We need a six-axis painting robot arm for the catalogue. The buyers are line builders and mid-sized paint shops that spray solvent paint on furniture, castings and vehicle parts. They want people out of the booth and the same coat every time. Plan on 400 a year. It's a middle-priced product: buyers compare it with ordinary industrial arms, so cost matters, but not ahead of uptime.

It carries 10 kg, with the load's centre 100 mm off the tool flange, which must be ISO 9409-1-50-4-M6. The wrist has to get at least 2.2 m out from the turning axis, and the base must swing 140° each way. We want 120°/s on the three big axes and 250°/s on the wrist. The spray should land within 5 mm of where it was taught, out to full reach. If the control runs away at full speed, the big axes must still be stopped mechanically just past their working range. The booth is zone 1, gas group IIB, T3, so category 2G, and IP54. Paint and air come from the floor and must reach the gun without ever rubbing on electrical leads. Our control cabinet stands outside the booth and takes 400 V, 7.8 kVA; there's compressed air there too.

The arm bolts to a concrete floor. Keep it under 1,200 kg, and have it leave on a lorry assembled, within 2.5 × 1.4 m and 2.4 m high, with its floor cable and some spare conduit on board. A fitter should be able to change a motor on site. We have the usual machine-builder's works: machining, gear cutting, sheet metal, welding, painting and assembly. Around us are foundries, forges, heat treaters, plastics moulders, extruders and the normal catalogue suppliers, so pick what suits.

## Design

**What the load asks of each joint**

The load's centre lies 195 mm from the wrist centre: 95 to the flange and 100 beyond. That is 10 × 9.81 × 0.195 = 19 N m at the wrist.

For the shoulder I allow 110 kg for the upper arm with its load, acting at the elbow, and 100 kg for lower arm and rod at half length. With a 950 mm lower arm lying level, that is 1,025 + 466 = about 1,490 N m. These masses are allowances until the first arm is weighed.

**Keeping weight off the elbow**

A third main motor at the elbow would be the simplest layout. The motor alone weighs 19.5 kg and adds 19.5 × 9.81 × 0.95 = 182 N m at the shoulder; its gearbox adds more. So both drives sit at the shoulder, one each side of the lower arm. The far one turns a 170 mm crank, and a rod parallel to the lower arm carries its motion to the elbow.

Near the ends of elbow travel the rod's lever shrinks to 170 × cos 65° = 72 mm. At peak torque it then carries 3,670 / 0.072 = 51 kN. The crank's solid 40 mm pin sees 51,000 × 30 / 6,283 = 244 MPa, so it is heat-treated 42CrMo4. Rod and crank are ductile iron.

Axis 1 to axis 2 is 200 mm forward, and the forearm runs 1,350 mm to the wrist, 150 mm above the elbow. With the elbow at its 65° limit the wrist is 2,279 mm from the shoulder, so 2.48 m from the turning axis.

**One gear train, used three times**

With a 3,000 rpm servo, 120°/s allows at most 150:1; I take about 133:1, with 15.8 N m at the motor. Two stages would need 11.5 each: a 17-tooth pinion with a 196-tooth wheel, 594 mm over its tips at module 3. Three stages keep the largest wheel at 96 teeth, 294 mm over its tips. The stages are 17/80, 17/85 and 17/96, and at 92 % efficiency they give 1,930 N m rated, 3,670 N m peak and 135°/s.

The last mesh sets the size. At rated torque it carries 1,930 / 0.144 = 13.4 kN over 36 mm, about 410 MPa at the pinion's root with a form factor of 0.30. At peak this is nearly 790 MPa. The gears are therefore case-hardened 16MnCr5, and the drives must never pass 30 N m at the motor.

The flanks stay as hardened, so each mesh is cut with backlash: 0.18 mm at the last one. At the nozzle, 2.9 m out, that would be 0.18 / 144 × 2,900 = 3.6 mm. I put the last pinion's bearings in two sleeves with 0.5 mm of eccentricity. A spindle turns both from outside the shut box until 0.02 mm remains at the mesh's tightest spot, which is 0.4 mm at the nozzle.

**Balancing the shoulder**

Unaided, the shoulder motor would spend 1,490 of its 1,930 N m on holding still. A hydraulic pull cylinder, fed by a nitrogen accumulator, acts on a pin 100 mm from the axis. At 165 bar on 603 mm² it pulls 9.95 kN, and with the arm level its lever is 97 mm: 965 N m. About 525 N m remains for the motor.

A coil spring as even as this, 9 to 10 kN over 112 mm of travel, would need about 1 m of initial stretch. It does not fit beside the shoulder.

**A slim wrist with its motors behind the elbow**

Three 400 W motors in the wrist would put 8.2 kg at 1.35 m, or 108 N m on the elbow, and make the wrist bulky. They go behind the elbow and drive three concentric shafts through spur gears. Bevel and spur gears in the wrist do the rest.

| Axis | Ratio | Rated / peak | Needed to hold the load | Speed |
|---|---|---|---|---|
| 4 | 49 | 55 / 110 N m | 19 N m | 360°/s |
| 5 | 53 | 55 / 110 N m | 19 N m | 330°/s |
| 6 | 53 | 15 / 30 N m | 10 N m, load 100 mm off centre | 360°/s |

The forearm is a 108 × 4 mm S355 tube. The elbow housing, wrist fork and their covers are cast aluminium, since each kilogram at the elbow costs 9.3 N m at the shoulder.

For the elbow I allow 45 kg of forearm centred 0.8 m ahead, plus the load: 353 + 152 = 505 N m, against 1,930 rated.

**Base and floor**

The turntable rides on a bolted crossed roller bearing, 210 × 380 × 40. Peak torque from both shoulder drives, the balancer's pull and the weight ahead of the axis tip it with about 10 kN m. As an equivalent load that is 2 × 10 / 0.295 = 68 kN; the bearing's static rating is 281 kN. Four M20 floor bolts hold the foot by its legs, 400 and 440 mm from the axis.

Foot, turntable, gear housings and lower arm are cast iron. At 400 a year a sand casting gives ribs, bosses and oil rooms in one piece, and asks for draft and 2 mm of stock on machined faces.

**Sparks, solvent and hoses**

Flameproof casings would add weight at the elbow. Instead, clean air passes in one line through the main motors, elbow housing and foot, and leaves through a monitor in the foot. A large leak or a kink anywhere along the line shows there. The enclosed volume is about 26 litres, an estimate; 30 l/min for 8 minutes is 240 litres, over nine changes. The cabinet gets a regulator, and a relay that holds off power until then. The valve box has encapsulated coils, and the sensors outside the purge are intrinsically safe.

The electrical harness rises through the hollow centre of axis 1. Paint and air go round the foot in a circular energy chain with a 60 mm bend, five diameters of the 12 mm air hose.

**Stopping a runaway**

Axis 1 has a soft steel pin that bends: 345 × 40³ / 6 over an 85 mm lever is 43 kN. A runaway motor still pushes with 3,670 / 0.255 = 14 kN, which leaves 29 kN to brake the arm, and 1,220 J, the estimated energy, bends the pin by 42 mm. It is then replaced, for which the turntable must come off, as the foot lies 4 mm under the pin; a quicker way still has to be designed. Axes 2 and 3 meet polyurethane pads. All of them engage 1.5° past the working range.

**The hose rack**

Spare conduit and floor cable hang on a drum at the rear. Upright, the drum keeps the transport length short, but it stands in the elbow's way when the arm leans back with the forearm raised. At work the rack tilts back 32°, and a sensor blocks the drives until it does.

Even then the elbow's rear end, 583 mm from axis 3, could reach the drum from 52° of lean. Axis 2 therefore works only to 40° back. Its pad engages at 41.5°. The arm's own 550 J squeeze it by a third, but a runaway motor still pushes with 3,670 / 0.145 = 25 kN. I therefore allow half, 19 mm at 145 mm from the axis, which gives another 7.5°. At 49° axis 3 is still 635 mm from the rack's nearest corner, so 635 - 583 = 52 mm remain at any forearm angle.

**Building and mending it**

The foot gets its electrics and bearing first, then the base gears and turntable. Both shoulder gearboxes are built on a bench on their lids and bolted on, with the lower arm between them. The balancer's accumulator and the complete upper arm follow, then rack, chain and gun. A main motor comes off with four M10 screws; the shoulder motors have short caps so that they draw out between the gearboxes. Each takes its brake with it, which would let the arm drop, so lower arm and crank are first locked with two 20 mm pins, put in from behind. The far motor comes out only after the near one, and the crank, inside the arm, can only be pinned to it, so with the arm level its pin would have to hold 1,490 + 505 = 1,995 N m. The bores therefore line up only with the arm upright and the forearm level. There the arm's weight and the balancer have no lever, and each pin holds the forearm's 505 N m: 5.05 kN at 100 mm from the axis.

The arm's pin spans 50 mm to the near gearbox and bears about 10 mm inside it: 5,050 × 60 / 785 = 386 MPa, about half the yield strength of heat-treated 42CrMo4. An 8 mm pin, enough for setting the zero, would see 6,000 MPa. The pins, 105 and 85 mm long, are to come in the box, each with an O-ring that keeps it in its bore and a thread to draw it by; so far the model has only their bores. An axis whose motor is dead is brought to this pose on a hoist, with its brake release held. The balancer's oil is let down before any work on it.

**Check against the brief**

- Load, 10 kg: met on holding torque at every axis, with the masses allowed above.
- Reach, 2.2 m: met, 2.48 m.
- Swing, 140° each way: met, 165°.
- Speeds, 120 and 250°/s: met for each axis moving alone, 135 and at least 330°/s. Some motors turn by the sum of several axes, so combined moves may be slower.
- Spray within 5 mm: to be tested. The 0.4 mm is the last mesh alone; the earlier meshes of axis 1, the gears of axes 2 and 3 and the wrist's gears add to it, and their total has to be worked out first.
- Mechanical stops: to be tested. Far back, the pad of axis 2 stops the arm with 52 mm left between elbow and drum, if it is squeezed by no more than half. After a full-speed hit on axis 3, rod and bearings need inspection. Whether the rod survives one isn't shown: at its buffers the motor alone bends it with up to 3,670 / 0.149 = 24.6 kN, and the forearm's energy adds to that. Rod and buffers must be calculated for both before the test.
- Zone 1 and IP54: to be tested; the marking needs a type test.
- Paint and air apart from electrical leads: to be tested. The chain keeps them apart round the foot, but beyond it the hoses swing with the arm. Their sweep past the motors' and the rack sensor's leads has to be drawn, and a guide added wherever they could touch.
- 400 V, 7.8 kVA: to be tested. Three main motors at full power would take 14.9 kW, so the cabinet limits them together, to keep its supply under 7,800 / (1.73 × 400) = 11.3 A. How far that slows combined moves has to be measured.
- Flange, ISO 9409-1-50-4-M6: met, four M6 on a 50 mm circle, with a 31.5 mm recess and a 6 mm pin.
- Mass, 1,200 kg: met, about 1,000 kg.
- Transport size, 2.5 × 1.4 m and 2.4 m high: met, about 2.2 × 1.2 m and 2.1 m high, with cable and conduit on board.
- Motor change on site: met for access. A shoulder motor needs 265 + 50 = 315 of the 320 mm between the gearboxes; the wrist's motors come out forward, once elbow cover, rear cap, the pinion's end screw and the gearhead's four M5 screws are off. Safety stays open until the two lock pins are in the model; to be timed.
- Concrete floor: not shown. The anchors' pull at 10 kN m has to be calculated for the buyer's concrete.
- Uptime: open, as no life has been calculated yet for gears, bearings and hoses.
- Cost: not costed.

Other trade-offs: the rear stop of axis 2 costs working room behind the robot. A limit in the controller alone would leave that room, but a runaway ignores it. Peak torque near the ends of elbow travel would put about 25 kN on each rod pin bearing, so the drive's limit must fall with the rod's lever, to 1,550 N m at the ends; the model still lists 3,670 N m throughout. With the lower limit the rod carries no more than in mid-travel, 3,670 / 0.170 = 21.6 kN, or 10.8 kN on each bearing. The crank's pin stays sized for the 51 kN that a runaway could still reach.

design.py (build123d, millimetres) builds the pieces and their assembly, and ends with product, the parts list, where each made piece names the folder of its shop programs. Its other words: bodies: what moves as one, the first standing still; joins: how the copies of a body hold; joints: a tree, each at 0 in the pose drawn; stops: copies that meet at the end of a range; loops: pins that close a linkage; couples: gears, screws, belts and cables; cables: drawn only; order: each copy with the way it comes from, and how far; show: about six seconds of the product at work; stands: false if it is held, hung or bolted down; mounted: what a wall, door or bench holds; yearly: how many are made in a year; spec: the ratings, loads, sizes and flows of such a product; drives: what moves each axis; tools: tool points with their payload; tolerances: datums, sizes and fits that matter, by piece. Part 1 of 6:

FILE: design.py
"""Six-axis spraying robot: long arm, 10 kg, two shoulder gearboxes and a parallel rod."""

import math
from collections import defaultdict, namedtuple
from functools import cache

from build123d import *


# ---------------------------------------------------------------- axes and pose
SHOULDER_X, SHOULDER_Z = -200, 720  # axis 2, from axis 1 and the floor
ARM_LENGTH, CRANK_LENGTH = 950, 170  # the sides of the parallelogram
TUBE_RISE, FOREARM_LENGTH, FLANGE_REACH = 150, 1350, 95  # axis 3 to axis 4, on to the wrist centre, on to the flange
LEAN, DIP, TILT = 15, 14, 78  # lower arm back from upright, forearm below level, wrist up
AXIS_1_RANGE, AXIS_4_RANGE, AXIS_5_RANGE, AXIS_6_RANGE = 165, 200, 120, 400  # each way
FORWARD, BACKWARD, ELBOW_UP, ELBOW_DOWN = 95, 40, 65, 60  # from 52 back, the elbow's rear end could reach the hose drum
PAYLOAD = 10

# ---------------------------------------------------------------- shop practice
DRAFT, FORGE_DRAFT, STOCK = 1.5, 5, 2  # degrees on castings and forgings; mm on faces that are machined
GRIP, SLIP, LOOSE = 0.03, 0.04, 0.2  # on a shaft's diameter: press fit, sliding fit, and the milled registers of a bolted ring
SNUG, SHRINK = 0.01, 0.04  # a ball bearing's seat, k5 or K6, and a pinned shank; a wheel that goes on hot
PUSH = 0.02  # goes together by hand: a stepped dowel's head, and the seat of a ball bearing's second ring, so that no press bears on the balls
ALLOY_GRIP = 0.08  # a cup in aluminium, so that it stays tight when warm
# Hobbed flanks stay as they come from the quench: each mesh is cut with 0.06 of its module as backlash, and keeps 0.04 or more when its gears have grown by 0.1 %
BACKLASH = {1.5: 0.045, 2: 0.06, 3: 0.09}
SHIM, FLOAT = 0.5, 1  # the shim pack that sets a pair of bearings; the end float of a shaft's free end
# Across a gearbox's joint one dowel is round and the other is relieved to two lands, which stand square to the line between them and take up 0.06 or more either way in their distance
JOINT_PIN, CASE_PIN, DIAMOND_LAND, DIAMOND_WAIST = (10, 24), (8, 24), 0.25, 0.75  # the last two as shares of the diameter
PIN_COLLAR = (13, 2)  # in iron, which bears only a light press, a diamond pin is shut in by its collar
EDGE_BREAK = 0.3  # on cut edges that a hand meets
SPRING_PINS = [(4, 16), (5, 20), (5, 30)]  # they hold by their own spring, and a pair takes up the error in its holes' distance without play
PITCH = {3: 0.5, 4: 0.7, 5: 0.8, 6: 1, 8: 1.25, 10: 1.5, 12: 1.75, 16: 2}
CLEAR = {3: 3.4, 4: 4.5, 5: 5.5, 6: 6.6, 8: 9, 10: 11, 12: 13.5, 16: 17.5}
SINK = {4: 8, 5: 10, 6: 11, 8: 15, 10: 18, 12: 20, 16: 26}  # counterbores for ISO 4762 heads
AXIS, TOOLING_HOLE = [(0, 0)], 8.5
ZERO_PIN, WITNESS = 8, (3, 2)  # a setting pin through two holes zeroes each of axes 1 to 3; a pair of dimples shows the zero of each wrist axis
LOCK_PIN, LOCK_DEPTH = 20, 20  # the pins of axes 2 and 3 also lock them while a shoulder motor is out; the depth is that in the near gearbox
ORANGE = "#e2692f paint"


def polar(radius, angle, centre=(0, 0)):
    return centre[0] + radius * math.cos(math.radians(angle)), centre[1] + radius * math.sin(math.radians(angle))


def circle_of(count, diameter, first=0, centre=(0, 0)):
    return [polar(diameter / 2, first + 360 * k / count, centre) for k in range(count)]


def heading(a, b):
    return math.degrees(math.atan2(b[1] - a[1], b[0] - a[0]))


def handed(spots, hand):
    return [(hand * x, *rest) for x, *rest in spots]


# ---------------------------------------------------------------- bearings: bore, outside, width, and the cup's width of taper rollers
Bearing = namedtuple("Bearing", "name bore outside width cup", defaults=[0])
OUTPUT_BEARING = Bearing("32920", 100, 140, 25, 20)
PINION_BEARING = Bearing("30206", 30, 62, 17.25, 14)
MIDDLE_BEARING = Bearing("30204", 20, 47, 15.25, 12)
CHEEK_BEARING = Bearing("61824", 120, 150, 16)
ELBOW_BEARING = Bearing("32008", 40, 68, 19, 14.5)
ROD_BEARING, CRANK_BEARING = Bearing("32005", 25, 47, 15, 11.5), ELBOW_BEARING
NOSE_BEARING = Bearing("32916", 80, 110, 20, 16)
TAIL_BEARING = Bearing("32914", 70, 100, 20, 16)
SHAFT_BEARING, END_BEARING = Bearing("61806", 30, 42, 7), Bearing("61903", 17, 30, 7)
TILT_BEARING, HUB_BEARING = Bearing("61809", 45, 58, 7), Bearing("61908", 40, 62, 12)
FLANGE_BEARING = Bearing("flange", 25, 41, 8)
SLEWING_BEARING = Bearing("slewing", 210, 380, 40)
BEARINGS = [OUTPUT_BEARING, PINION_BEARING, MIDDLE_BEARING, CHEEK_BEARING, ELBOW_BEARING, ROD_BEARING, NOSE_BEARING, TAIL_BEARING, SHAFT_BEARING, END_BEARING, TILT_BEARING, HUB_BEARING, FLANGE_BEARING, SLEWING_BEARING]
NEEDLE_BEARING, AXLE_BEARING = Bearing("HK1712", 17, 23, 12), Bearing("HK1612", 16, 22, 12)
SEAL, ELBOW_SEAL, TAIL_SEAL, WRIST_SEAL = Bearing("Shaft seal", 100, 120, 12), Bearing("Elbow seal", 40, 58, 7), Bearing("Tail seal", 70, 90, 10), Bearing("Wrist seal", 50, 62, 7)
SHIMS = {OUTPUT_BEARING: (110, 140), PINION_BEARING: (50, 62), MIDDLE_BEARING: (37, 47), ELBOW_BEARING: (28, 40), END_BEARING: (17, 24),
         HUB_BEARING: (40, 50), NEEDLE_BEARING: (17, 24), AXLE_BEARING: (16, 22), TILT_BEARING: (45, 51)}  # DIN 988 but for the last, which is as narrow as its inner ring; the last four set the wrist's bevels
BONDED_SEAL, WIDE_SEAL = (12.7, 18, 1.5), (16.7, 24, 1.5)  # M12 and M16: under the screws that pass through the oil of axis 1, and on the balancer's ports
SLEWING_SEAT = SLEWING_BEARING.outside  # H7, and cut in one set-up with the output wheel's dowel holes: it centres the last mesh of axis 1
SLEWING_SPIGOT = SLEWING_BEARING.bore - SLIP  # ground; it turns with the pinion, so the eccentric sleeves take up what it is off
SLEWING_INNER, SLEWING_OUTER = circle_of(16, 240, 11.25), circle_of(16, 350, 11.25)

# ---------------------------------------------------------------- the gear train of axes 1 to 3; z runs from the motor's face
Stage = namedtuple("Stage", "module pinion wheel z0 z1")  # z0 to z1: the wheel's teeth; the pinion's stand 2 further each way
FIRST, SECOND, THIRD = Stage(1.5, 17, 80, 34, 48), Stage(2, 17, 85, 74, 96), Stage(3, 17, 96, 33, 69)
MAIN_RATIO = math.prod(s.wheel / s.pinion for s in (FIRST, SECOND, THIRD))
FLOOR_TOP, SPLIT = 28, 102  # the housing's bearing pad, and its joint with the lid
OUTPUT_ENDS, OUTPUT_CUPS, PINION_CUPS, MIDDLE_SEATS = (-14, 146), (4, 129), (10, 122), (13, 119)
OUTPUT_BORE, OUTPUT_BOLTS, OUTPUT_DOWELS, OUTPUT_DOWEL_DEPTH = 50, circle_of(8, 75), circle_of(4, 75, 22.5), 16  # the dowels lie captive between two blind holes
SEAL_LIP, SEAL_BOSS = 108, 84
PINION_SEAT, PINION_KEY, PINION_KEY_AT = 35, (10, 8, 28), 88  # DIN 6885 keys: width, height, length
# The output pinion's cups lie in two eccentric sleeves, which friction locks under load. With the box shut, a spindle through the hollow shaft turns both as one,
# until the last mesh has 0.02 of play at its tightest spot; then its lever is clamped. Closing the last mesh opens the second one.
ECCENTRIC_D, ECCENTRIC_FLOOR, ECCENTRICITY = 72, 4, 0.5
ECCENTRIC_SEATS = (PINION_CUPS[0] - ECCENTRIC_FLOOR, PINION_CUPS[1] + SHIM + ECCENTRIC_FLOOR)
ECCENTRIC_WIDTH, SETTING_FACE = FLOOR_TOP - ECCENTRIC_SEATS[0], sum(ECCENTRIC_SEATS)  # the levers lie on the shoulders' lids here, and on the turntable at z = 0
SPINDLE_D, SPINDLE_FLAT, SPINDLE_RING, SPINDLE_GLAND = 12, 4.5, (12, 2), (15, 3)  # the flat's distance from the axis; the O-ring is squeezed by 25 %
LEVER_RADIUS, LEVER_T, LEVER_SWING = 48, 5, (-26, 6)  # to its screw; the ends of its slot move the pinion 0.22 in and 0.05 out
MIDDLE_SEAT, MIDDLE_KEY, MIDDLE_KEY_AT = 24, (8, 7, 20), 43
PINION_SHANK, PINION_PIN_AT = 18, 14
MOTOR_FLANGE, MOTOR_SPIGOT, MOTOR_BOLTS, MOTOR_BODY, MOTOR_CAP = 188, 130, 165, 142, 108
MOTOR_STEPS, SHORT_CAP = (-16, -180, -195, -295), -265  # flange, stator, end shield and cap end here; with its short cap a shoulder motor draws out between the gearboxes
MOTOR_TORQUE, MOTOR_PEAK, MOTOR_RPM, EFFICIENCY = 15.8, 30, 3000, 0.92  # the drive limits the peak to what the teeth bear
O_RING, O_RING_GROOVE = (136, 2.5), (3.3, 1.9)  # round the motor's spigot, squeezed by 24 %
Train = namedtuple("Train", "pinion middle motor turn bolts")


def centres(stage):
    return stage.module * (stage.pinion + stage.wheel) / 2


def train(pinion_angle, motor, side, clocked=0):
    """Where the three shafts stand round the output wheel; the middle shaft lies to that side of the line from motor to pinion shaft.
    clocked: how far the motor is turned, so that its screws clear the bearing seats."""
    pinion = polar(centres(THIRD), pinion_angle)
    span = math.dist(motor, pinion)
    swing = math.degrees(math.acos((centres(FIRST) ** 2 + span ** 2 - centres(SECOND) ** 2) / (2 * centres(FIRST) * span)))
    turn = heading(motor, pinion) + side * swing
    return Train(pinion, polar(centres(FIRST), turn, motor), motor, turn + clocked, circle_of(4, MOTOR_BOLTS, turn + clocked + 45, motor))


def eccentric_seat(pinion, side=1):
    """The centre of a sleeve's seat: beside the line of centres, so that the sleeve sets it both ways."""
    return polar(ECCENTRICITY, heading((0, 0), pinion) + 90 * side, pinion)


def lever_screw(pinion, side=1):
    return polar(LEVER_RADIUS, heading((0, 0), pinion) - 90 * side, eccentric_seat(pinion, side))


BASE_TRAIN = train(80, (130, 220), -1, -6)  # seen from above
SHOULDER_TRAIN = {1: train(260, (-135, -290), -1), -1: train(280, (-25, -300), -1)}  # 1 near, -1 far; the motors are staggered

# ---------------------------------------------------------------- foot, tray and chain
FOOT_RADIUS, FOOT_TOP, LEG_TOP, FOOT_WALL, SLEWING_Z = 290, 112, 95, 23, 124
LEGS = [(139, 440, 62), (-139, 440, 62), (38, 400, 52), (-38, 400, 52)]  # angle, reach, end radius
TRAY_ARMS = [(90, 390, 40), (-90, 390, 40)]
FLOOR_BOLTS, BOLT_SINK, BOLT_ACCESS = [polar(reach, angle) for angle, reach, _ in LEGS], (44, 17), 50  # M20, sunk with their washers below the tray, and reached through it
TRAY_SCREWS = [polar(358, angle) for angle, *_ in LEGS + TRAY_ARMS if angle != LEGS[1][0]]
OVERRUN = 1.5  # degrees from the end of an axis's range to its buffer
STOP_PIN, STOP_PIN_SIZE, STOP_PIN_Z, STOP_SOCKET_Z, STOP_SLEEVE = (-255, 0), (40, 180), 116, 215, (70, 26)
STOP_HALF_ANGLE = 180 - AXIS_1_RANGE - OVERRUN - math.degrees(math.asin(STOP_SLEEVE[0] / 2 / -STOP_PIN[0]))
PANEL_X, PANEL_SIZE, PANEL_Z, PANEL_T = 330, (330, 84), 46, 5  # connector plate, under the chain
PANEL_SCREWS = [(y, z) for y in (-156, 156) for z in (-22, 22)]
SOCKETS, SOCKET_SCREWS, SOCKET_HOLE = [(-52, 0), (52, 0)], [(x, y) for x in (-41.5, 41.5) for y in (-16, 16)], (60, 35)  # size 10B
PANEL_EARTH, STAND_EARTH, ARM_EARTH, LUG_LENGTH = (-52, -29), (70, 10), (-55, 385), 19  # M6 earth screws, on bare faces
STAND_CLIP, ARM_CLIP, CLIP_WIRE = (64, -30), (-44, 320), (-11, 0, 4.3)  # the screws of the bonding wire's clips, and the wire's place from there
BOARD_SIZE, BOARD_T, BOARD_Y, BOARD_GAP, BOARD_SCREWS = (130, 64), 1.6, 42, 30, [(x, y) for x in (-61, 61) for y in (-28, 28)]
RESOLVER_PLUGS = [(x, y) for y in (-25, 25) for x in (-32, 0, 32)]
CELL_X = -52
CELL_HOLES = [(CELL_X, way * 8.5) for way in (-1, 1)]  # for the backup cell's holder
RELEASE_AT, RELEASE_SIZE, RELEASE_SCREWS = (-122, 0), (36, 72, 22), [(0, -30), (0, 30)]  # six buttons free the brakes one by one
BAY, BAY_WALL, BAY_Z = [(0, 0, 52), *((x, way * 112, 30) for x in (240, PANEL_X - 5) for way in (-1, 1))], 20, 7  # closed from below, round harness and board
BAY_SCREWS = [(-59, 0), *((x, way * y) for x, y in ((-20, 55.5), (100, 100), (245, 149), (315, 149)) for way in (-1, 1))]
BUNDLE_D, BUNDLE_AT, BUNDLE_CLAMP_HALF, BUNDLE_SCREWS = 43, (130, 0, 40), 26, [(0, -33), (0, 33)]  # the harness is clamped here and at the bridge, and twists over the 560 between
TABLE_ZERO, SHOULDER_ZERO = [(200, -90)], [(100, 0)]
TRAY_RADII, TRAY_ANGLES, SHEET_T = (345, 516), (-100, 198), 3
TRAY_TONGUE = (385, 216)  # the tray's end rests with it on the near front leg: outer radius and angle
CHAIN_RADII, CHAIN_HEIGHT, CHAIN_START, CHAIN_STEP = (400, 508), 40, -93, 5.5
# Behind the far gearbox the chain rises from the tray in a bend, and comes back to its driver on the turntable. The bend rolls half as far as axis 1 turns
CHAIN_FOLD, CHAIN_BEND, CHAIN_FINISH = 112, 60, 17
CHAIN_ENDS, CHAIN_TOP = (CHAIN_START + CHAIN_STEP, CHAIN_FINISH + CHAIN_STEP), LEG_TOP + SHEET_T + 2 * CHAIN_BEND + CHAIN_HEIGHT
CHAIN_LINKS = round((2 * CHAIN_FOLD - CHAIN_START - CHAIN_FINISH + 360 * CHAIN_BEND / sum(CHAIN_RADII)) / CHAIN_STEP)
END_SCREWS = [(462, -24), (462, 24)]  # outward and along the ring, from the middle of an end piece
UNION_D, CHAIN_WALL = 16, 10  # paint and air are coupled at the wall of the chain's fixed end, and clamped in the wall of its moving end
SUPPLY_HOSES = [(438, 12, "#b9b2a2 rubber"), (486, 10, "#7a6a58 rubber")]  # air and paint: radius in the chain, diameter, colour
END_PLATE = [(400, 45), (500, 45), (590, -10), (580, -75), (420, -170), (380, -150)]
END_CLAMPS, CLAMP_SPAN, CLAMP_SEAT = [(478, -82), (548, -42)], 44, 18
CLAMP_SCREWS = [(x, y + way * CLAMP_SPAN / 2) for x, y in END_CLAMPS for way in (-1, 1)]

# ---------------------------------------------------------------- turntable
SKIRT_CORNER = [(-268, 248, 25), (-330, 155, 25)]  # the far front corner is cut back, to pass inside the chain
SKIRT = [(-330, -237, 25), (140, -222, 40), (206, -165, 35), (*BASE_TRAIN.motor, 118), (*BASE_TRAIN.middle, 118), *SKIRT_CORNER]
SKIRT_Z, DECK_Z, BASE_MOTOR_Z, BLOCK_Z, SKIRT_WALL, DECK_T = 145, 265, 310, 322, 11, 28
BASE_CASE = [(0, 0, 188), (*BASE_TRAIN.pinion, 122), (*BASE_TRAIN.middle, 100), (*BASE_TRAIN.motor, 100)]
BASE_SCREWS = [*(polar(171, a) for a in (140, 180, 215, 250, 335)), (177, 24), (194, 98), polar(83, 105, BASE_TRAIN.middle), polar(105, 150, BASE_TRAIN.pinion)]
BASE_DOWELS, BASE_FILLER, BASE_DRAIN = [polar(171, 232), polar(83, 140, BASE_TRAIN.middle)], (120, 40), (170, 250)  # the drain lies beyond the foot
BOSS_Z, BRIDGE_SCREWS, BRIDGE_RISE, GROMMET = BASE_MOTOR_Z + 15, [(0, -70), (0, 70)], 175, (52, 58)  # a bridge grips the harness over axis 1
HARNESS_TUBE = (114, 2, 3)  # shuts the way down to the foot's bay, between boss and bridge: diameter, wall, and how deep it stands in the boss
# The leads' places in the bundle, by axis: the motors' power outside, their resolvers inside; the valve box's lead lies in the middle
LANE_ANGLES, VALVE_LANE, SENSOR_LANE = {1: 120, 2: 240, 3: 180, 4: 300, 5: 0, 6: 60}, (0, 0, 5), (*polar(17, 30), 5)
LANES = {n: [(*polar(16, angle), 11 if n < 4 else 8), (*polar(6.5, angle), 5)] for n, angle in LANE_ANGLES.items()}
BLOCK_X = (-345, -140)  # carries the gearboxes
DECK_HOLES = [*((x, y) for x in (-290, -230, -170) for y in (-205, 205)), (200, -120)]  # drains, which also take the fixture's screws

# ---------------------------------------------------------------- shoulder gearboxes; x rearward and y up from axis 2, z outward
BOX_Y, BOX_WALL, BOX_FLOOR, LID_T = 160, 10, 18, 12
BOX = [(0, 0, 200), (-137, -125, 100), (-177, -315, 60), (-105, -388, 50), (10, -388, 50), (115, -205, 75)]
RIM_SCREWS = [*(polar(183, a) for a in (10, 50, 115, 155)), (-219, -120), (-220, -230), (-208, -345), (95, -322), (172, -205), (177, -100)]
RIM_DOWELS = [polar(183, 135), (135, -265)]
MOUNT_Y = -418
MOUNT_SCREWS, MOUNT_SLEEVE = [(-117 + 28 * k, MOUNT_Y) for k in range(6)], (17, 22, 24)  # hardened sleeves round the outer two take the shear
MOUNT_DOWELS = MOUNT_SCREWS[::5]
OIL_PLUGS, EYE_ANGLE, EYE_SEAT, EYE_Z = [(60, 120), (-100, -368)], 80, 196, 44
EYE_BOSS = polar(183, EYE_ANGLE)
COVER_SCREWS, COVER_Z, COVER_WALL, COVER_SEAT = [(148, 46), (118, -177), (-116, -10), (-30, -338)], (106, 158, 170), 5, 124
COVER_HEAD = COVER_SEAT + 5
COVER_PANEL, COVER_SLOT = [(12, 5, 160), (45, -285, 80)], [(-138, -165), (-113, -260)]
STRIP_Z, STRIP_T = (88, 106), 5
SLOT_RADIUS, RATING_PLATE = 11, ((-2, 18), (48, 84), 1)  # the plate on the far gearbox's rim: from angle to angle, from z to z, and thickness
CARRIER_SCREWS, CARRIER_D, CARRIER_ACCESS = circle_of(4, 196, 74 - LEAN), 220, circle_of(4, 196, 74)  # tightened last, through holes in the arm's cheek
# A finger on the arm meets two padded blocks on the far gearbox. At full speed (550 J) a pad is squeezed by a third at 70 kN, and the rotor's share leaves 3500 N m on the teeth
ARM_STOP_RADIUS, FINGER_HALF, STOP_BUFFER, STOP_BLOCK, STOP_BLOCK_SCREWS = 145, 25, (48, 66, 38), (50, 70, 76), (27, 55)
ARM_STOPS = {1: 180 + FORWARD + OVERRUN, -1: 180 - BACKWARD - OVERRUN}  # the finger's angle there, by the way it turns
ARM_STOP_SCREWS = [polar(way * (FINGER_HALF + STOP_BUFFER[2] + along), angle + 90, polar(ARM_STOP_RADIUS, angle)) for way, angle in ARM_STOPS.items() for along in STOP_BLOCK_SCREWS]

# ---------------------------------------------------------------- lower arm, crank and rod; x rearward, y along, z toward the viewer
ARM_FRONT, ARM_BACK, ARM_STEP, ARM_HALF, ARM_TOP_HALF, ARM_WALL, ARM_WEB = -88, 102, 668, 92, 84, 11, 28
HUB_RADIUS, HUB_HALF, HEAD_RADIUS, HEAD_HALF, BOSS_RADIUS = 125, 110, 56, 88, 60
OUTPUT_Y = BOX_Y + OUTPUT_ENDS[0]
CHEEK_SEAT, CORE_HOLES = -88, (415, 725)
HUB_HOLES = [(0, -100), (0, 100)]  # for the fixture's screws
ROD_SECTION, EYE_RADIUS, CRANK_EYE, EYE_HALF, FORK_HALF = 48, 36, 46, 28, 62
# Just beyond each end of axis 3 the rod meets a buffer, close under its fork: one on the arm's web as the forearm rises, one in a groove of its head as it drops
BUFFER, BUFFER_LAND, HEAD_GROOVE = (60, 30), (32, 2), (38, 13)  # the land's radius and height; the groove's half width and floor
BUFFER_SEATS = [(round(polar(CRANK_LENGTH, angle + OVERRUN)[0] - ROD_SECTION / 2 - BUFFER[1]), y) for angle, y in ((ELBOW_UP, 650), (ELBOW_DOWN, 955))]
WEB_RAMP, BULKHEAD_T, BULKHEAD_WINDOW = (565, 605), 16, (-68, -14, 12)  # the web steps back here, clear of fork and tail; the harness passes from x to x, and from z to the near flank
PIN_FACE, SEALING_DISC = 30, 0.5  # the outer faces of the rod bearings' sealing discs, and their thickness
CRANK_BACK, CRANK_PIN_HEAD, CRANK_WASHER = -76, (47, 4), (52, 10)
EAR_RADIUS, EAR_GAP, EAR_HALF, EAR_BOSS, EAR_CUP, CAP_D = 80, 96, 132, 139, 104, 75

# ---------------------------------------------------------------- elbow housing; x rearward and y up from axis 3
HOUSING_HALF, HOUSING_TOP, SEAM, LEDGE_HALF = 112, 163, 135, 106.5
WEB_HALF, HOUSING_WEB = 117, [(100, 18), (174, 40), (283, 53), (283, 95), (100, 133)]  # a raised web runs back from each ear
NOSE_END, NOSE_BACK, NOSE_RADIUS, NOSE_CUP = -232, -128, 100, -197
NOSE_CLAMP, NOSE_SLIT, NOSE_SCREW = (118, -218, -172), (6, 159), (108, -195)  # radius, from x to x; the slit's width and angle; the screw's radius and x
HOSE_GUIDE = (60, 170, 20)  # width, top, thickness: stands on the clamp, and the hoses may be strapped to it
HOUSING_END, CASE_END, CASE_RADIUS, CASE_FLOOR, TAIL_CUP = 302, 349, 106, 314, 295.5
PRELOAD_SPRING = (70.4, 89, 2, 3.5)  # bore, outside, thickness, free height: 2.6 kN on the sliding tail cone as the aluminium housing grows
HOOD_FRONT, HOOD_SLOPE, HOOD_CREASE, HOOD_TOP, HOOD_TOP_HALF, HOOD_WALL = -166, 42, 222, 313, 96, 4.5
HOOD_SCREWS = [(x, TUBE_RISE) for x in (-105, 25, 155, 280)]
HOOD_GAP, HOOD_LAND, HOOD_PLAY = 2, (24, 26), 0.1  # round what stays as cast; a milled land behind each screw lies on the ledge: its length and height, and its play
HARNESS_HOLE, HARNESS_SLEEVE = (62, 70), (44, 18)  # in the belly: rearward, and toward the viewer
ARM_LEADS = [*((u, v, d) for v in (-10, 0, 10) for u, d in ((4.5, 8), (-4.5, 5))), (13, 0, 5)]  # place in the bundle, and diameter
VALVE_BOX, VALVE_SCREWS = (140, 440, 62, 126, 61), [(160, 80), (250, 80)]  # from x to x, y to y, width
VALVE_LEAD = (205, 88)  # through the far wall, under the box

# ---------------------------------------------------------------- wrist drives and forearm; z rearward along the tube from axis 3, y up
WRIST_STAGE = {n: Stage(1.5, 28, 92, z, z + 14) for n, z in {4: 318, 5: 335, 6: 364}.items()}  # a key reaches the gearheads' screws past the wheels
WRIST_ANGLE, GEARHEAD = {4: 90, 5: 48, 6: 132}, {4: 15, 5: 8, 6: 8}
WRIST_MOTOR = {n: polar(centres(WRIST_STAGE[n]), a) for n, a in WRIST_ANGLE.items()}
GEARHEAD_BOLTS = circle_of(4, 52, 45)
GEARHEAD_SHAFT, GEARHEAD_END, GEARHEAD_KEY, END_WASHER = 14, 35, (5, 5, 25), (20, 5)
WRIST_TORQUE, WRIST_EFFICIENCY = 1.27, 0.88
WRIST_LIMIT = {4: 110, 5: 110, 6: 30}  # N m at the joint: the drives limit the peak to what gearheads, bevels and pins bear
CASE = [(0, 0, CASE_RADIUS), *((*at, 39) for at in WRIST_MOTOR.values())]
CASE_SCREWS, CASE_DOWELS = [polar(93, a) for a in (195, 245, 295, 345)], [polar(93, a) for a in (208, 332)]
CAP_SCREWS = [polar(94, a) for a in (0, 180, 225, 270, 315)]
CAP_Z, CAP_LOBE_Z, END_SEAT = 390, 424, 391  # the bearing there holds both inner shafts toward the rear
TUBE_SHAFT_BORE, TUBE_SHAFT_END = 44, 312
COLLAR_SCREWS, COLLAR_DOWEL, TAIL_SCREWS, TAIL_DOWEL = circle_of(8, 62), [polar(31, 22.5)], circle_of(6, 58), [polar(29, 30)]
COLLAR_D, COLLAR_FRONT, ROOT_FRONT, ROOT_SCREWS, ROOT_DOWEL = 165, -275, -290, circle_of(8, 142, 22.5), [polar(71, 90)]
TUBE_D, TUBE_WALL = 108, 4
SHAFT_5_D, SHAFT_5_WALL, SHAFT_5_ENDS, DOG_SLOT, DOG_PLAY = 30, 3.7, (185 - FOREARM_LENGTH, 374), (8, 14), 0.06  # both shafts plug into the wrist, which comes off as a unit
SHAFT_5_KEY, SHAFT_5_KEY_AT = (6, 4, 25), 348  # the low form, for a hollow shaft; the wheel goes on hot, and its grip alone bears 270 N m against the 55 that it drives
SHAFT_6_D, SHAFT_6_ENDS, SHAFT_6_PINS, NOSE_PLUG = 17, (186 - FOREARM_LENGTH, 401), (199 - FOREARM_LENGTH, 384), (12, 20)
SHAFT_LEAD, WELD_STOCK = (0.4, 3), 1  # the taper on the shafts' ends; left on the flanges until they are welded

# ---------------------------------------------------------------- wrist and tool, from the wrist centre: x rearward, z along axis 5
# Bevels turn both drives onto a cross axle; a spur pair under each cover takes them on to axis 5. All run in grease, in a closed housing
WRIST_RADIUS, FORK_END, WRIST_FLANGE_T, CHEEK_IN, CHEEK_WALL, CHEEK_OUT = 58, 205, 30, 33, 41, 56
CROSS_X, AXLE_D, POCKET_RADIUS, CHAMBER_D, HUB_SEATS, FORK_SOCKET = 90, 16, 48, 84, (137, 163), (86, 175)
FORK_SCREW_X, FORK_SCREW_ANGLES, FORK_DOWEL = 190, (45, 135, 225, 315), [(0, 49)]
AXLES, LID_Z, LID_RADIUS = [(0, 0), (CROSS_X, 0)], (62, 63.5, 75), 56.5  # the cover's plate, disc and bosses
AXLE_HALF = 69  # each end bears over 11.5 in its cover: 23 MPa at the limit of axis 5
LID_SCREWS = [*(polar(52.3, a) for a in (90, 150, 210, 270)), *(polar(52.3, a, AXLES[1]) for a in (-90, -30, 30, 90))]
LID_DOWELS = [(CROSS_X / 2, way * 45) for way in (-1, 1)]
WRIST_GEAR, GEAR_SPIGOT, GEAR_SCREWS, GEAR_DOWELS = Stage(1.5, 60, 60, 43, 55), 26, circle_of(3, 35, 90), [polar(17.5, a) for a in (30, 150)]
YOKE_RADIUS, YOKE_HALF, YOKE_ROOM, NECK_HALF, NECK_TOP, RETAINER_T = 38, 31, (50, 22), 28, 74, 5
RETAINER_SCREWS, STEM_BUSH, STEM_D, STEM_END, STEM_KEY, STEM_KEY_AT = [(x, y) for x in (-21.5, 21.5) for y in (-24.5, 24.5)], (30, 46, 33), 16, 44, (5, 5, 18), 55
Bevel = namedtuple("Bevel", "module pinion wheel face")
TILT_BEVELS, TURN_BEVELS, FLANGE_BEVELS = Bevel(2, 20, 40, 12), Bevel(1.5, 17, 34, 9), Bevel(2, 20, 20, 9)
BEVEL_FACES = {"Tilt pinion": 30.5, "Tilt wheel": 16.5, "Turn wheel": 10, "Idler": 15.2}  # their fronts, from the apex
BEVEL_BACKLASH, BEVEL_HUB = 0.04, TILT_BEARING.bore  # of a lapped pair, as its shims set it
TOOL_D, TOOL_RECESS, TOOL_SCREWS, TOOL_DOWEL = 63, 31.5, circle_of(4, 50, 45), [(25, 0)]  # ISO 9409-1-50-4-M6
ADAPTER_TOP, ADAPTER_D, GUN_SCREWS, GUN_TOP = 200, 95, [(x, y) for x in (-38, 38) for y in (-13, 13)], 420

# ---------------------------------------------------------------- balancer: a gas-loaded accumulator in the upright tube feeds a pull cylinder beside the arm's hub
BALANCER, BALANCER_D, BALANCER_WALL, BALANCER_Z = (70, -205), 110, 4, (310, 408, 785)  # foot, tube, top
ACCUMULATOR, ACCUMULATOR_Z, OIL_WAY = (90, 340), 420, 6
PORT_FACE, OIL_PORTS = 53, {"Oil nipple": 324, "Fill coupling": 347, "Pressure gauge": 388}  # a milled flat toward axis 1, and the heights of its M12 x 1.5 ports
PIVOT_Y, PIVOT_Z, PIVOT_D, BAND_Z, BAND_T, BAND_RADIUS, BAND_SCREW_X, BAND_TAB = BALANCER[1] + 22, 365, 16, 615, 20, 62, -52, 10
LUGS, LUG_TOP, PIVOT_CAP = [(-14, 8, 20, 28), (132, 168, 13, 48)], PIVOT_Z + 41, (48, 12)  # from x to x, how far inward of the tube, and radius
STAY_X, STAY_RUNG = (3, 23), (45, 345, 378)  # a flat stay rises from the rear bracket to the band; its rung ends at that x, between two heights
# The cylinder lies in line with its pin when the arm is upright. 150 to 165 bar on 603 mm2 pull 9 to 10 kN, which gives 970 N m at 90 degrees of lean, either way
PULL_ANGLE, PULL_RADIUS, PULL_ANCHOR_RADIUS, PULL_Y = -58, 100, 400, -122
PULL_BORE, PULL_ROD, PULL_BARREL, PULL_LENGTHS, PULL_EYE, PULL_LUG, PULL_PIN = 32, 16, (42, 32, 240), (295, 440), (25, 56, 20), (28, 24), (20, 50)
PULL_AT, PULL_ANCHOR = polar(PULL_RADIUS, PULL_ANGLE), polar(PULL_ANCHOR_RADIUS, PULL_ANGLE, (SHOULDER_X, SHOULDER_Z))
PULL_END = polar(PULL_RADIUS, PULL_ANGLE - LEAN, (SHOULDER_X, SHOULDER_Z))
PULL_LENGTH, PULL_CLIP = math.dist(PULL_ANCHOR, PULL_END), PULL_EYE[2] / 2 - PULL_Y + 0.2

# ---------------------------------------------------------------- rear bracket and hose drum
BRACKET_PATH, BRACKET_Z, BRACKET_T = [(-90, -268), (150, -268), (270, -215), (270, 200)], (155, 255), 8  # its middle line
BRACKET_SCREW_Z, BRACKET_SIDE_X, BRACKET_REAR_Y = (180, 230), -62, 170
DRIVER_BLOCK = (52, 104, 20)  # on the bracket's front end, under its two screws
DRIVER_FOOT, DRIVER_REACH, DRIVER_Y, DRIVER_T = 160, 455, (144, 214), 5  # the chain's driver, under the two rear screws
HOSE_DRUM_D, HOSE_DRUM_X, HOSE_DRUM_Y, HOSE_DRUM_Z, BAR_SIZE, POST_T = 400, (380, 530), 0, 605, (40, 560), 20
HOSE_DRUM_WIDTH, SPACER_D, SPACER_WALL = HOSE_DRUM_X[1] - HOSE_DRUM_X[0], 22, 4
# The rack stands upright for transport only. At work it leans back out of the elbow's way, clamped by a screw in a slot; only then does its post cover a sensor that closes the stop circuit
RACK_PIVOT, RACK_PIVOT_D, RACK_TILT, RACK_CLAMP = (304, 195), 16, 32, (70, 80)
RACK_SENSOR, SENSOR_SIZE, SENSOR_GAP = polar(100, 36, RACK_PIVOT), (12, 50), 0.5
MANIFOLD, MANIFOLD_AT, MANIFOLD_SCREWS = (84, 50, 36), (100, 215), [(-28, -10), (28, -10)]
MANIFOLD_PORTS, MANIFOLD_TAIL, HOSE_D = (-11, 11), 15, 20  # paint and air each come in at its face and leave at its top, in a hose of their own

# ---------------------------------------------------------------- purge, Ex pxb to EN 60079-2
# Clean air passes in one line through the three main motors, the elbow housing, the harness tube and the foot's bay, and leaves through the monitor
PURGE_TUBE, PURGE_BORE, PURGE_THREAD, PURGE_UNION = 8, 6, 12, (12, 20)  # a union's lengths inside and outside
PURGE_INLET, PURGE_OUTLET, SAFE_SOCKET, SAFE_SOCKET_DEPTH = (124, 18), (124, -18), (52, -30), 7  # on the connector plate
MONITOR_SIZE, MONITOR_STEM, MONITOR_PORT, MONITOR_LEAD = (32, 70), (16, 8), (2.5, 0), (-4.5, 0)
PURGE_LANE, PURGE_GLAND, PURGE_RETURN = polar(17, 330), polar(20, 330), polar(42, 255)  # the feed in the bundle and in the grommet; the union on the bridge
ARM_TUBES = [(-12, v, PURGE_TUBE) for v in (5, -5)]  # feed and return, among the leads of the lower arm
MOTOR_PORTS, PORT_ELBOW = {"stator": (MOTOR_BODY / 2, -24), "cap": (MOTOR_CAP / 2, -250)}, (14, 10, 18)  # radius and z; the elbow's width, rise and reach
SIDE_GASKET, GASKET_SINGLE, VALVE_WASHER = (8, 3), (-142, 283), (9, 24, 3)  # the side gasket lies single between these two x, and double at its ends
ARCH_LEG = (NOSE_RADIUS + 0.3, NOSE_RADIUS + 3.3)  # the faces of the arch gasket's ends, from the middle of the arm


# ================================================================ features
def hull(circles, grow=0):
    """The outline that a belt takes round circles (x, y, r)."""
    ring = []
    for k in range(720):
        x, y = polar(1, k / 2 + 0.1)
        outermost = max(circles, key=lambda c: c[0] * x + c[1] * y + c[2])
        if outermost not in ring[-1:]:
            ring.append(outermost)
    if len(ring) == 1:
        return Face(Wire.make_circle(ring[0][2] + grow, Plane((*ring[0][:2], 0))))
    ring = ring[:-1] if ring[0] == ring[-1] else ring
    pairs = list(zip(ring, ring[1:] + ring[:1]))
    normals = [heading(a, b) - math.degrees(math.acos((a[2] - b[2]) / math.dist(a[:2], b[:2]))) for a, b in pairs]
    edges = []
    for k, (a, b) in enumerate(pairs):
        start, end = normals[k - 1], normals[k - 1] + (normals[k] - normals[k - 1]) % 360
        edges.append(Edge.make_three_point_arc(*(polar(a[2] + grow, t, a) for t in (start, (start + end) / 2, end))))
        edges.append(Edge.make_line(polar(a[2] + grow, end, a), polar(b[2] + grow, end, b)))
    return Face(Wire(edges))


def disc(radius, centre=(0, 0)):
    return hull([(*centre, radius)])


def polygon(points, corner=0):
    clockwise = sum(a[0] * b[1] - a[1] * b[0] for a, b in zip(points, points[1:] + points[:1])) < 0
    face = Face(Wire.make_polygon(points[::-1] if clockwise else points))
    return face.fillet_2d(corner, face.vertices()) if corner else face


def oblong(x0, x1, y0, y1, corner=0):
    return polygon([(x0, y0), (x1, y0), (x1, y1), (x0, y1)], corner)


def sector(r0, r1, a0, a1):
    inner, outer = ([polar(r, a) for a in (a0, (a0 + a1) / 2, a1)] for r in (r0, r1))
    return Face(Wire([Edge.make_line(inner[0], outer[0]), Edge.make_three_point_arc(*outer), Edge.make_line(outer[2], inner[2]), Edge.make_three_point_arc(*inner[::-1])]))


def drafted(outline, z0, z1, edge=0, draft=DRAFT):
    """The outline at z0, narrowing toward z1, where its edge is rounded."""
    solid = Solid.extrude_taper(outline, (0, 0, abs(z1 - z0)), draft)
    if edge:
        solid = solid.fillet(edge, solid.faces().sort_by(Axis.Z)[-1].edges())
    return (solid if z1 > z0 else solid.mirror(Plane.XY)).translate((0, 0, z0))


def pad(outline, z0, z1, edge=0, draft=DRAFT, mode=Mode.ADD):
    add(drafted(outline, z0, z1, edge, draft), mode=mode)


def pads(outline, half, edge=0, mode=Mode.ADD):
    """A pad to each side of the parting at z = 0."""
    one = drafted(outline, 0, half, edge)
    add(one.fuse(one.mirror(Plane.XY)), mode=mode)


def bosses(spots, radius, z0, z1, mode=Mode.ADD):
    boss = drafted(disc(radius), z0, z1)
    add([boss.translate((*spot, 0)) for spot in spots], mode=mode)


def prism(outline, z0, z1, at=Plane.XY, mode=Mode.ADD):
    extrude(at.offset(z0) * outline, z1 - z0, dir=at.z_dir, mode=mode)


def mill_off(outline, z0, z1, at=Plane.XY):
    prism(outline, z0, z1, at, Mode.SUBTRACT)


def section(points, edge=0):
    """A half section through corners (r, z), with its outside corners chamfered."""
    corners, turn = [], sum(a[0] * b[1] - a[1] * b[0] for a, b in zip(points, points[1:] + points[:1]))
    for before, here, after in zip(points[-1:] + points, points, points[1:] + points[:1]):
        here, back, on = Vector(here), Vector(before) - Vector(here), Vector(after) - Vector(here)
        if edge and here.X and on.cross(back).Z * turn > 0 and abs(back.dot(on)) < 1e-6 and min(back.length, on.length) > 1.9 * edge:
            corners += [here + back.normalized() * edge, here + on.normalized() * edge]
        else:
            corners.append(here)
    return Face(Wire.make_polygon([(c.X, 0, c.Y) for c in corners]))


def steps(z, *lengths):
    """Corners of a stepped shaft or bore that starts at z: each length is (diameter, where it ends)."""
    corners = []
    for d, end in lengths:
        corners += [(d / 2, z), (d / 2, end)]
        z = end
    return corners


def turn(outside, inside=None, edge=0.5, mode=Mode.ADD):
    """Revolves the section between an outside and a bore, both listed from the same end."""
    inside = inside or [(0, outside[0][1]), (0, outside[-1][1])]
    revolve(section(outside + inside[::-1], edge), Axis.Z, mode=mode)


def bore(spots, d, mouth, floor, lead=0, at=Plane.XY):
    """Holes from mouth to floor, with a lead-in chamfer."""
    way = math.copysign(1, floor - mouth)
    entry = [(d / 2 + lead, mouth), (d / 2, mouth + way * lead)] if lead else [(d / 2, mouth)]
    tool = Solid.revolve(section([(0, mouth), *entry, (d / 2, floor), (0, floor)]), 360, Axis.Z)
    add([at.location * Pos(*spot) * tool for spot in spots], mode=Mode.SUBTRACT)


def tap(spots, d, mouth, floor, at=Plane.XY, pitch=None):
    """Blind threads, drilled two and a half pitches deeper; the pitch is given where it is fine."""
    pitch = pitch or PITCH[d]
    bore(spots, d, mouth, floor, at=at)
    bore(spots, d - pitch, floor, floor + math.copysign(2.5 * pitch, floor - mouth), at=at)


def tap_through(spots, d, mouth, floor, at=Plane.XY, pitch=None):
    """Threads are drawn plain; the pitch is given where it is fine."""
    bore(spots, d, mouth, floor, at=at)


def counterbore(spots, d, mouth, seat, floor, at=Plane.XY):
    bore(spots, SINK[d], mouth, seat, at=at)
    bore(spots, CLEAR[d], seat, floor, at=at)


def joint_pin_seats(spots, face, way):
    """Take the round dowel of a gearbox's joint, and its diamond pin with the collar sunk."""
    (d, length), (collar, thick) = JOINT_PIN, PIN_COLLAR
    bore(spots[1:], collar + 1, face, face + way * thick)
    for spot, sunk in zip(spots, (0, thick)):
        bore([spot], d, face + way * sunk, face + way * (length / 2 + 1), 0.5)


def countersink(spots, d, mouth, floor, at=Plane.XY, sunk=0):
    """For ISO 10642 heads."""
    bore(spots, CLEAR[d], mouth, floor, (2.24 * d - CLEAR[d]) / 2 + sunk, at)


def drill_point(spot, d, floor, way, at=Plane.XY):
    """The cone under a hole that is reamed in a jig."""
    add(at.location * Solid.make_cone(d / 2 - 0.1, 0, 0.3 * (d - 0.2), Plane((*spot, floor), z_dir=(0, 0, way))), mode=Mode.SUBTRACT)


def cross_hole(d, z, across):
    """For a pin through a shaft or hub, along x."""
    bore([(0, z)], d, -across / 2, across / 2, at=Plane.YZ)


def seat(spot, bearing, mouth, floor):
    """A blind seat, relieved so that only the outer ring bears on its floor."""
    bore([spot], bearing.outside, mouth, floor, 1)
    bore([spot], bearing.outside - 8, floor, floor + math.copysign(1.5, floor - mouth))


def sleeve_seat(pinion, mouth, floor, side=1):
    bore([eccentric_seat(pinion, side)], ECCENTRIC_D, mouth, floor, 1)

def lever_pad(pinion, grow=0, side=1):
    """The boss over an eccentric sleeve, with a lobe for the lever's screw."""
    return hull([(*pinion, 46), (*lever_screw(pinion, side), 14)], grow)


def lever_seat(pinion, face, floor, side=1):
    """The spindle's way out through a sleeve's seat, its gland, and the lever's thread."""
    way, spindle = math.copysign(1, floor - face), [eccentric_seat(pinion, side)]
    bore(spindle, SPINDLE_GLAND[0], face, face + way * SPINDLE_GLAND[1])
    bore(spindle, SPINDLE_D + LOOSE, face + way * SPINDLE_GLAND[1], floor)
    tap([lever_screw(pinion, side)], 6, face, face + way * 13)


def flatted(d, flat):
    """A round with a flat toward -x."""
    return disc(d / 2) & oblong(-flat, d, -d, d)


def witness(spot, face, way, at=Plane.XY):
    bore([spot], WITNESS[0], face, face + way * (WITNESS[1] - 1), at=at)
    drill_point(spot, WITNESS[0] + 0.2, face + way * (WITNESS[1] - 1), way, at)


def radial(angle):
    """Looks along a radius from the z axis."""
    return Plane.YZ.rotated((0, 0, angle))


def flank(module, teeth):
    """Radius and half angle at the root, and at three points of the involute; the last lies beyond the tip."""
    pitch, pressure = module * teeth / 2, math.radians(20)
    base, root, tip = pitch * math.cos(pressure), pitch - 1.25 * module, pitch + 1.2 * module
    involute = lambda r: math.tan(a := math.acos(min(base / r, 1))) - a
    half = lambda r: math.degrees((math.pi / 2 - BACKLASH[module] / module) / teeth + involute(pitch) - involute(r))
    low = max(root, base)
    return [(r, half(r)) for r in (root, low, low + 0.4 * (tip - low), tip)]


def hob(module, teeth, z0, z1):
    """Cuts the gaps of involute teeth from z0 to z1; one tooth stands on +x."""
    root, *side = flank(module, teeth)
    edges = []
    for k in range(teeth):
        middle = 360 * k / teeth
        up, down = ([polar(r, middle + way * a) for r, a in side] for way in (-1, 1))
        edges += [Edge.make_three_point_arc(*up), Edge.make_line(up[2], down[2]), Edge.make_three_point_arc(*down[::-1])]
        gap = [down[0], polar(root[0], middle + root[1]), polar(root[0], middle + 360 / teeth - root[1]), polar(side[0][0], middle + 360 / teeth - side[0][1])]
        edges += [Edge.make_line(a, b) for a, b in zip(gap, gap[1:]) if math.dist(a, b) > 1e-6]
    mill_off(Face(Wire.make_circle(side[2][0] + 1), [Wire(edges)]), z0 - 0.5, z1 + 0.5)


def tip(module, teeth):
    return module * (teeth + 2)


def key_depths(seat_d, key):
    """DIN 6885: the keyseat's floor and the keyway's roof, from the axis."""
    in_shaft = {5: 3, 6: 2.5, 8: 4, 10: 5}[key[0]]
    return seat_d / 2 - in_shaft, seat_d / 2 - in_shaft + key[1] + 0.3


def key_outline(key, middle=0):
    return hull([(0, middle + way * (key[2] - key[0]) / 2, key[0] / 2) for way in (-1, 1)])


def keyseat(seat_d, key, middle):
    mill_off(key_outline(key, middle), key_depths(seat_d, key)[0], seat_d, Plane.YZ)


def keyway(seat_d, key, z0, z1):
    mill_off(oblong(0, key_depths(seat_d, key)[1], -key[0] / 2, key[0] / 2), z0, z1)


ALL_OVER = oblong(-1500, 1500, -1500, 1500)
ACROSS_X = Plane((0, 0, 0), (0, 0, -1), (1, 0, 0))  # looks along x, with y up


# ================================================================ foot
def arm_outline(angle, reach, radius, inset=0):
    return hull([(*polar(150, angle), radius + 35), (*polar(reach, angle), radius)], -inset)


@cache
def foot_body():
    with BuildPart() as body:
        pad(disc(FOOT_RADIUS), -STOCK, FOOT_TOP, 10)
        for arm in LEGS + TRAY_ARMS:
            pad(arm_outline(*arm), -STOCK, LEG_TOP + STOCK)
        pad(oblong(150, PANEL_X + 4, -176, 176, 8), -STOCK, LEG_TOP - 2)
        pad(disc(202), FOOT_TOP - 5, SLEWING_Z + 4, 2)
        pad(disc(154), SLEWING_Z + 5, FOOT_TOP, 3, mode=Mode.SUBTRACT)
        pad(disc(62), FOOT_TOP - 5, BASE_MOTOR_Z - OUTPUT_ENDS[1] + STOCK)
        block = polygon([polar(r, way * STOP_HALF_ANGLE) for r, way in ((231, 1), (231, -1), (275, -1), (275, 1))], 8)  # meets the stop pin
        pad(block, FOOT_TOP - 5, SKIRT_Z - 4, 3)
        root = body.edges(Select.NEW).filter_by_position(Axis.Z, FOOT_TOP - 0.1, FOOT_TOP + 0.1)
        fillet(root, 2.5)
    return body.part


@cache
def foot_core():
    ceiling = FOOT_TOP - 33
    with BuildPart() as core:
        pad(disc(FOOT_RADIUS - FOOT_WALL), -STOCK, ceiling, 5)
        for arm in LEGS + TRAY_ARMS:
            pad(arm_outline(*arm, FOOT_WALL), -STOCK, LEG_TOP - 28, 5)
        bosses(FLOOR_BOLTS, 22, LEG_TOP, -STOCK - 1, Mode.SUBTRACT)
        pad(hull(BAY, BAY_WALL + 2), ceiling + 1, -STOCK - 1, mode=Mode.SUBTRACT)
        pad(hull(BAY), -STOCK, ceiling, 3)
        pad(hull([(BUNDLE_AT[0], y, 12) for _, y in BUNDLE_SCREWS]), ceiling + 1, BUNDLE_AT[2] + BUNDLE_CLAMP_HALF, mode=Mode.SUBTRACT)
        add([drafted(hull([(*polar(r, angle), 9) for r in (75, 300)]), ceiling + 1, 55, 3) for angle in range(30, 360, 60)], mode=Mode.SUBTRACT)  # ribs
        turn([(158, ceiling + 1), (160, 75)], [(192, ceiling + 1), (190, 75)], 0, Mode.SUBTRACT)
        pad(disc(OUTPUT_BORE / 2 + 3), 70, 190)  # the harness rises here
        pad(disc(FOOT_RADIUS - FOOT_WALL), -STOCK, -25)
    return core.part


def make_foot():
    hub_top, rim = BASE_MOTOR_Z - OUTPUT_ENDS[1], SLEWING_SEAT / 2
    with BuildPart() as foot:
        add(foot_body())
        add(foot_core(), mode=Mode.SUBTRACT)
        mill_off(ALL_OVER, 0, -STOCK)
        mill_off(ALL_OVER - disc(FOOT_RADIUS + 15), LEG_TOP, LEG_TOP + STOCK)
        mill_off(disc(80), hub_top, hub_top + STOCK)
        mill_off(oblong(PANEL_X, PANEL_X + 10, -181, 181), LEG_TOP - 1, -STOCK)
        mill_off(hull(BAY, 14), BAY_Z, 0)
        mill_off(disc(rim) - disc(120), SLEWING_Z, SLEWING_Z + 4)
        turn([(rim, SLEWING_Z + 3), (rim + 1, SLEWING_Z + 4)], [(rim - 1, SLEWING_Z + 3), (rim - 1, SLEWING_Z + 4)], 0, Mode.SUBTRACT)  # lead-in
        tap(SLEWING_OUTER, 12, SLEWING_Z, SLEWING_Z - 21)
        tap(OUTPUT_BOLTS, 12, hub_top, hub_top - 23)
        bore(handed(OUTPUT_DOWELS, -1), 10, hub_top, hub_top - OUTPUT_DOWEL_DEPTH, 0.5)
        bore(FLOOR_BOLTS, BOLT_SINK[0], LEG_TOP, LEG_TOP - BOLT_SINK[1])
        bore(FLOOR_BOLTS, 22, LEG_TOP - BOLT_SINK[1], 0)
        bore(TABLE_ZERO, ZERO_PIN, FOOT_TOP, FOOT_TOP - 13, 0.5)
        tap(BAY_SCREWS, 5, BAY_Z, BAY_Z + 11)
        tap([(BUNDLE_AT[0], y) for _, y in BUNDLE_SCREWS], 6, BUNDLE_AT[2] + BUNDLE_CLAMP_HALF, BUNDLE_AT[2] + BUNDLE_CLAMP_HALF + 13)
        tap(TRAY_SCREWS, 8, LEG_TOP, LEG_TOP - 15)
        tap([(y, z + PANEL_Z) for y, z in PANEL_SCREWS], 6, PANEL_X, PANEL_X - 13, Plane.YZ)
    return foot.part


def make_bay_cover():
    with BuildPart() as cover:
        prism(hull(BAY, 13) & oblong(-200, PANEL_X, -200, 200), 0, SHEET_T)
        bore(BAY_SCREWS, CLEAR[5], SHEET_T, 0)
    return cover.part


def make_connector_plate():
    with BuildPart() as plate:
        with BuildSketch():
            RectangleRounded(*PANEL_SIZE, 5)
        extrude(amount=PANEL_T)
        bore([*PANEL_SCREWS, PANEL_EARTH], CLEAR[6], PANEL_T, 0)
        for spot in SOCKETS:
            mill_off(Pos(*spot) * oblong(-SOCKET_HOLE[0] / 2, SOCKET_HOLE[0] / 2, -SOCKET_HOLE[1] / 2, SOCKET_HOLE[1] / 2, 3), 0, PANEL_T)
        tap_through([(x + u, y + v) for x, y in SOCKETS for u, v in SOCKET_SCREWS] + [(RELEASE_AT[0] + u, v) for u, v in RELEASE_SCREWS], 4, PANEL_T, 0)
        bore([RELEASE_AT], 10, PANEL_T, 0)
        tap_through([PURGE_INLET, SAFE_SOCKET], PURGE_THREAD, PANEL_T, 0, pitch=1)
        tap_through([PURGE_OUTLET], MONITOR_STEM[0], PANEL_T, 0, pitch=1.5)
        bore([(x + BOARD_Y, y) for x, y in BOARD_SCREWS], CLEAR[3], PANEL_T, 0)
    return plate.part


def make_measuring_board():
    with BuildPart() as board:
        prism(oblong(-BOARD_SIZE[0] / 2, BOARD_SIZE[0] / 2, -BOARD_SIZE[1] / 2, BOARD_SIZE[1] / 2), 0, BOARD_T)
        bore(BOARD_SCREWS + CELL_HOLES, 3.2, BOARD_T, 0)
    return board.part


def end_spots(spots, end):
    """Spots of a chain end, turned to the fixed or the moving one."""
    return [polar(math.hypot(x, y), CHAIN_ENDS[end] + heading((0, 0), (x, y))) for x, y in spots]


def chain_tray_blank():
    with BuildPart() as tray:
        prism(sector(*TRAY_RADII, *TRAY_ANGLES), 0, SHEET_T)
        prism(sector(TRAY_RADII[0], TRAY_TONGUE[0], TRAY_ANGLES[1], TRAY_TONGUE[1]), 0, SHEET_T)
        bore(TRAY_SCREWS + end_spots(END_SCREWS, 0), CLEAR[8], SHEET_T, 0)
        bore([spot for spot, (angle, *_) in zip(FLOOR_BOLTS, LEGS) if angle > TRAY_ANGLES[0]], BOLT_ACCESS, SHEET_T, 0)
    return tray.part


def make_chain_tray():
    with BuildPart() as tray:
        add(chain_tray_blank())
        chamfer([edge for face in tray.faces().filter_by(Plane.XY) for edge in face.outer_wire().edges()], EDGE_BREAK)
    return tray.part


def make_chain_end_plate():
    with BuildPart() as plate:
        prism(polygon(END_PLATE, 6), 0, SHEET_T)
        bore(END_SCREWS, CLEAR[8], SHEET_T, 0)
        bore(CLAMP_SCREWS, CLEAR[6], SHEET_T, 0)
    return plate.part


# ================================================================ turntable
@cache
def bearing_plate_body():
    """z runs down from the motor's face, as in the gear train; y is turned round with it."""
    flip = lambda spots: [(x, -y, *r) for x, y, *r in spots]
    with BuildPart() as body:
        pad(hull(flip(BASE_CASE)), SPLIT - STOCK, SPLIT + 20, 4)
        pad(disc(142), SPLIT + 15, OUTPUT_ENDS[1] + 4)
        pad(disc(92), OUTPUT_ENDS[1] + 5, SPLIT + 22, 4, mode=Mode.SUBTRACT)
        pad(disc(46, *flip([BASE_TRAIN.pinion])), SPLIT + 15, ECCENTRIC_SEATS[1] + 8, 3)
        pad(disc(34, *flip([BASE_TRAIN.middle])), SPLIT + 15, SPLIT + 28, 3)
    return body.part


def make_bearing_plate():
    flip = lambda spots: [(x, -y) for x, y in spots]
    pinion, middle = flip(BASE_TRAIN[:2])
    with BuildPart() as plate:
        add(bearing_plate_body())
        mill_off(ALL_OVER, SPLIT, SPLIT - STOCK)
        mill_off(disc(146) - disc(SLEWING_SPIGOT / 2), OUTPUT_ENDS[1], OUTPUT_ENDS[1] + 4)
        bore(AXIS, SEAL.outside, SPLIT, SPLIT + 17, 1)
        bore(AXIS, SEAL_LIP, SPLIT + 17, SPLIT + 30)
        sleeve_seat(pinion, SPLIT, ECCENTRIC_SEATS[1])
        seat(middle, MIDDLE_BEARING, SPLIT, MIDDLE_SEATS[1] + SHIM)
        counterbore(SLEWING_INNER, 12, SPLIT, SPLIT + 14, OUTPUT_ENDS[1])
        tap_through(flip(BASE_SCREWS), 10, SPLIT, SPLIT + 20)
        joint_pin_seats(flip(BASE_DOWELS), SPLIT, 1)
        tap_through(flip([BASE_DRAIN]), 16, SPLIT, SPLIT + 20, pitch=1.5)
    return plate.part


def lug(x0, x1, inward, radius):
    side = hull([(BALANCER[1] + inward, PIVOT_Z, radius), (BALANCER[1] + inward, DECK_Z - 40, radius + 5)])
    return drafted(oblong(x0, x1, -300, -100), DECK_Z - 5, LUG_TOP) & Solid.extrude(Plane.YZ.offset(x0 - 5) * side, (x1 - x0 + 10, 0, 0))


def pull_lug():
    """Takes the fork of the balancer's cylinder."""
    (x, z), (radius, width) = PULL_ANCHOR, PULL_LUG
    side = hull([(x, z, radius), (x, BASE_MOTOR_Z - 40, radius + 4)])
    return drafted(oblong(x - 50, x + 50, PULL_Y - width / 2 - 4, PULL_Y + width / 2 + 4), BASE_MOTOR_Z - 10, LUG_TOP) & Solid.extrude(Plane.XZ * side, (0, -200, 0))


@cache
def turntable_body():
    side, rear = BRACKET_PATH[0][1] + BRACKET_T / 2, BRACKET_PATH[-1][0] - BRACKET_T / 2
    with BuildPart() as body:
        pad(hull(SKIRT), SKIRT_Z, DECK_Z, 6)
        pad(hull(BASE_CASE), DECK_Z - 5, BASE_MOTOR_Z - 3, 5)
        pad(disc(MOTOR_FLANGE / 2 + 2, BASE_TRAIN.motor), BASE_MOTOR_Z - 10, BASE_MOTOR_Z + STOCK)
        pad(lever_pad(BASE_TRAIN.pinion, side=-1), BASE_MOTOR_Z - 10, BASE_MOTOR_Z + STOCK)
        pad(disc(SEAL_BOSS), BASE_MOTOR_Z - 10, BOSS_Z + STOCK, 1.5)
        pad(oblong(*BLOCK_X, -BOX_Y - 4, BOX_Y + 4, 12), DECK_Z - 5, BLOCK_Z)
        add([*(lug(*sizes) for sizes in LUGS), pull_lug()])
        pad(oblong(BRACKET_SIDE_X - 30, BRACKET_SIDE_X + 30, side - 4, side + 20, 3), SKIRT_Z, BRACKET_Z[1] - 10)
        pad(oblong(rear - 35, rear + 4, BRACKET_REAR_Y - 25, BRACKET_REAR_Y + 25, 3), SKIRT_Z, BRACKET_Z[1] - 10)
    return body.part
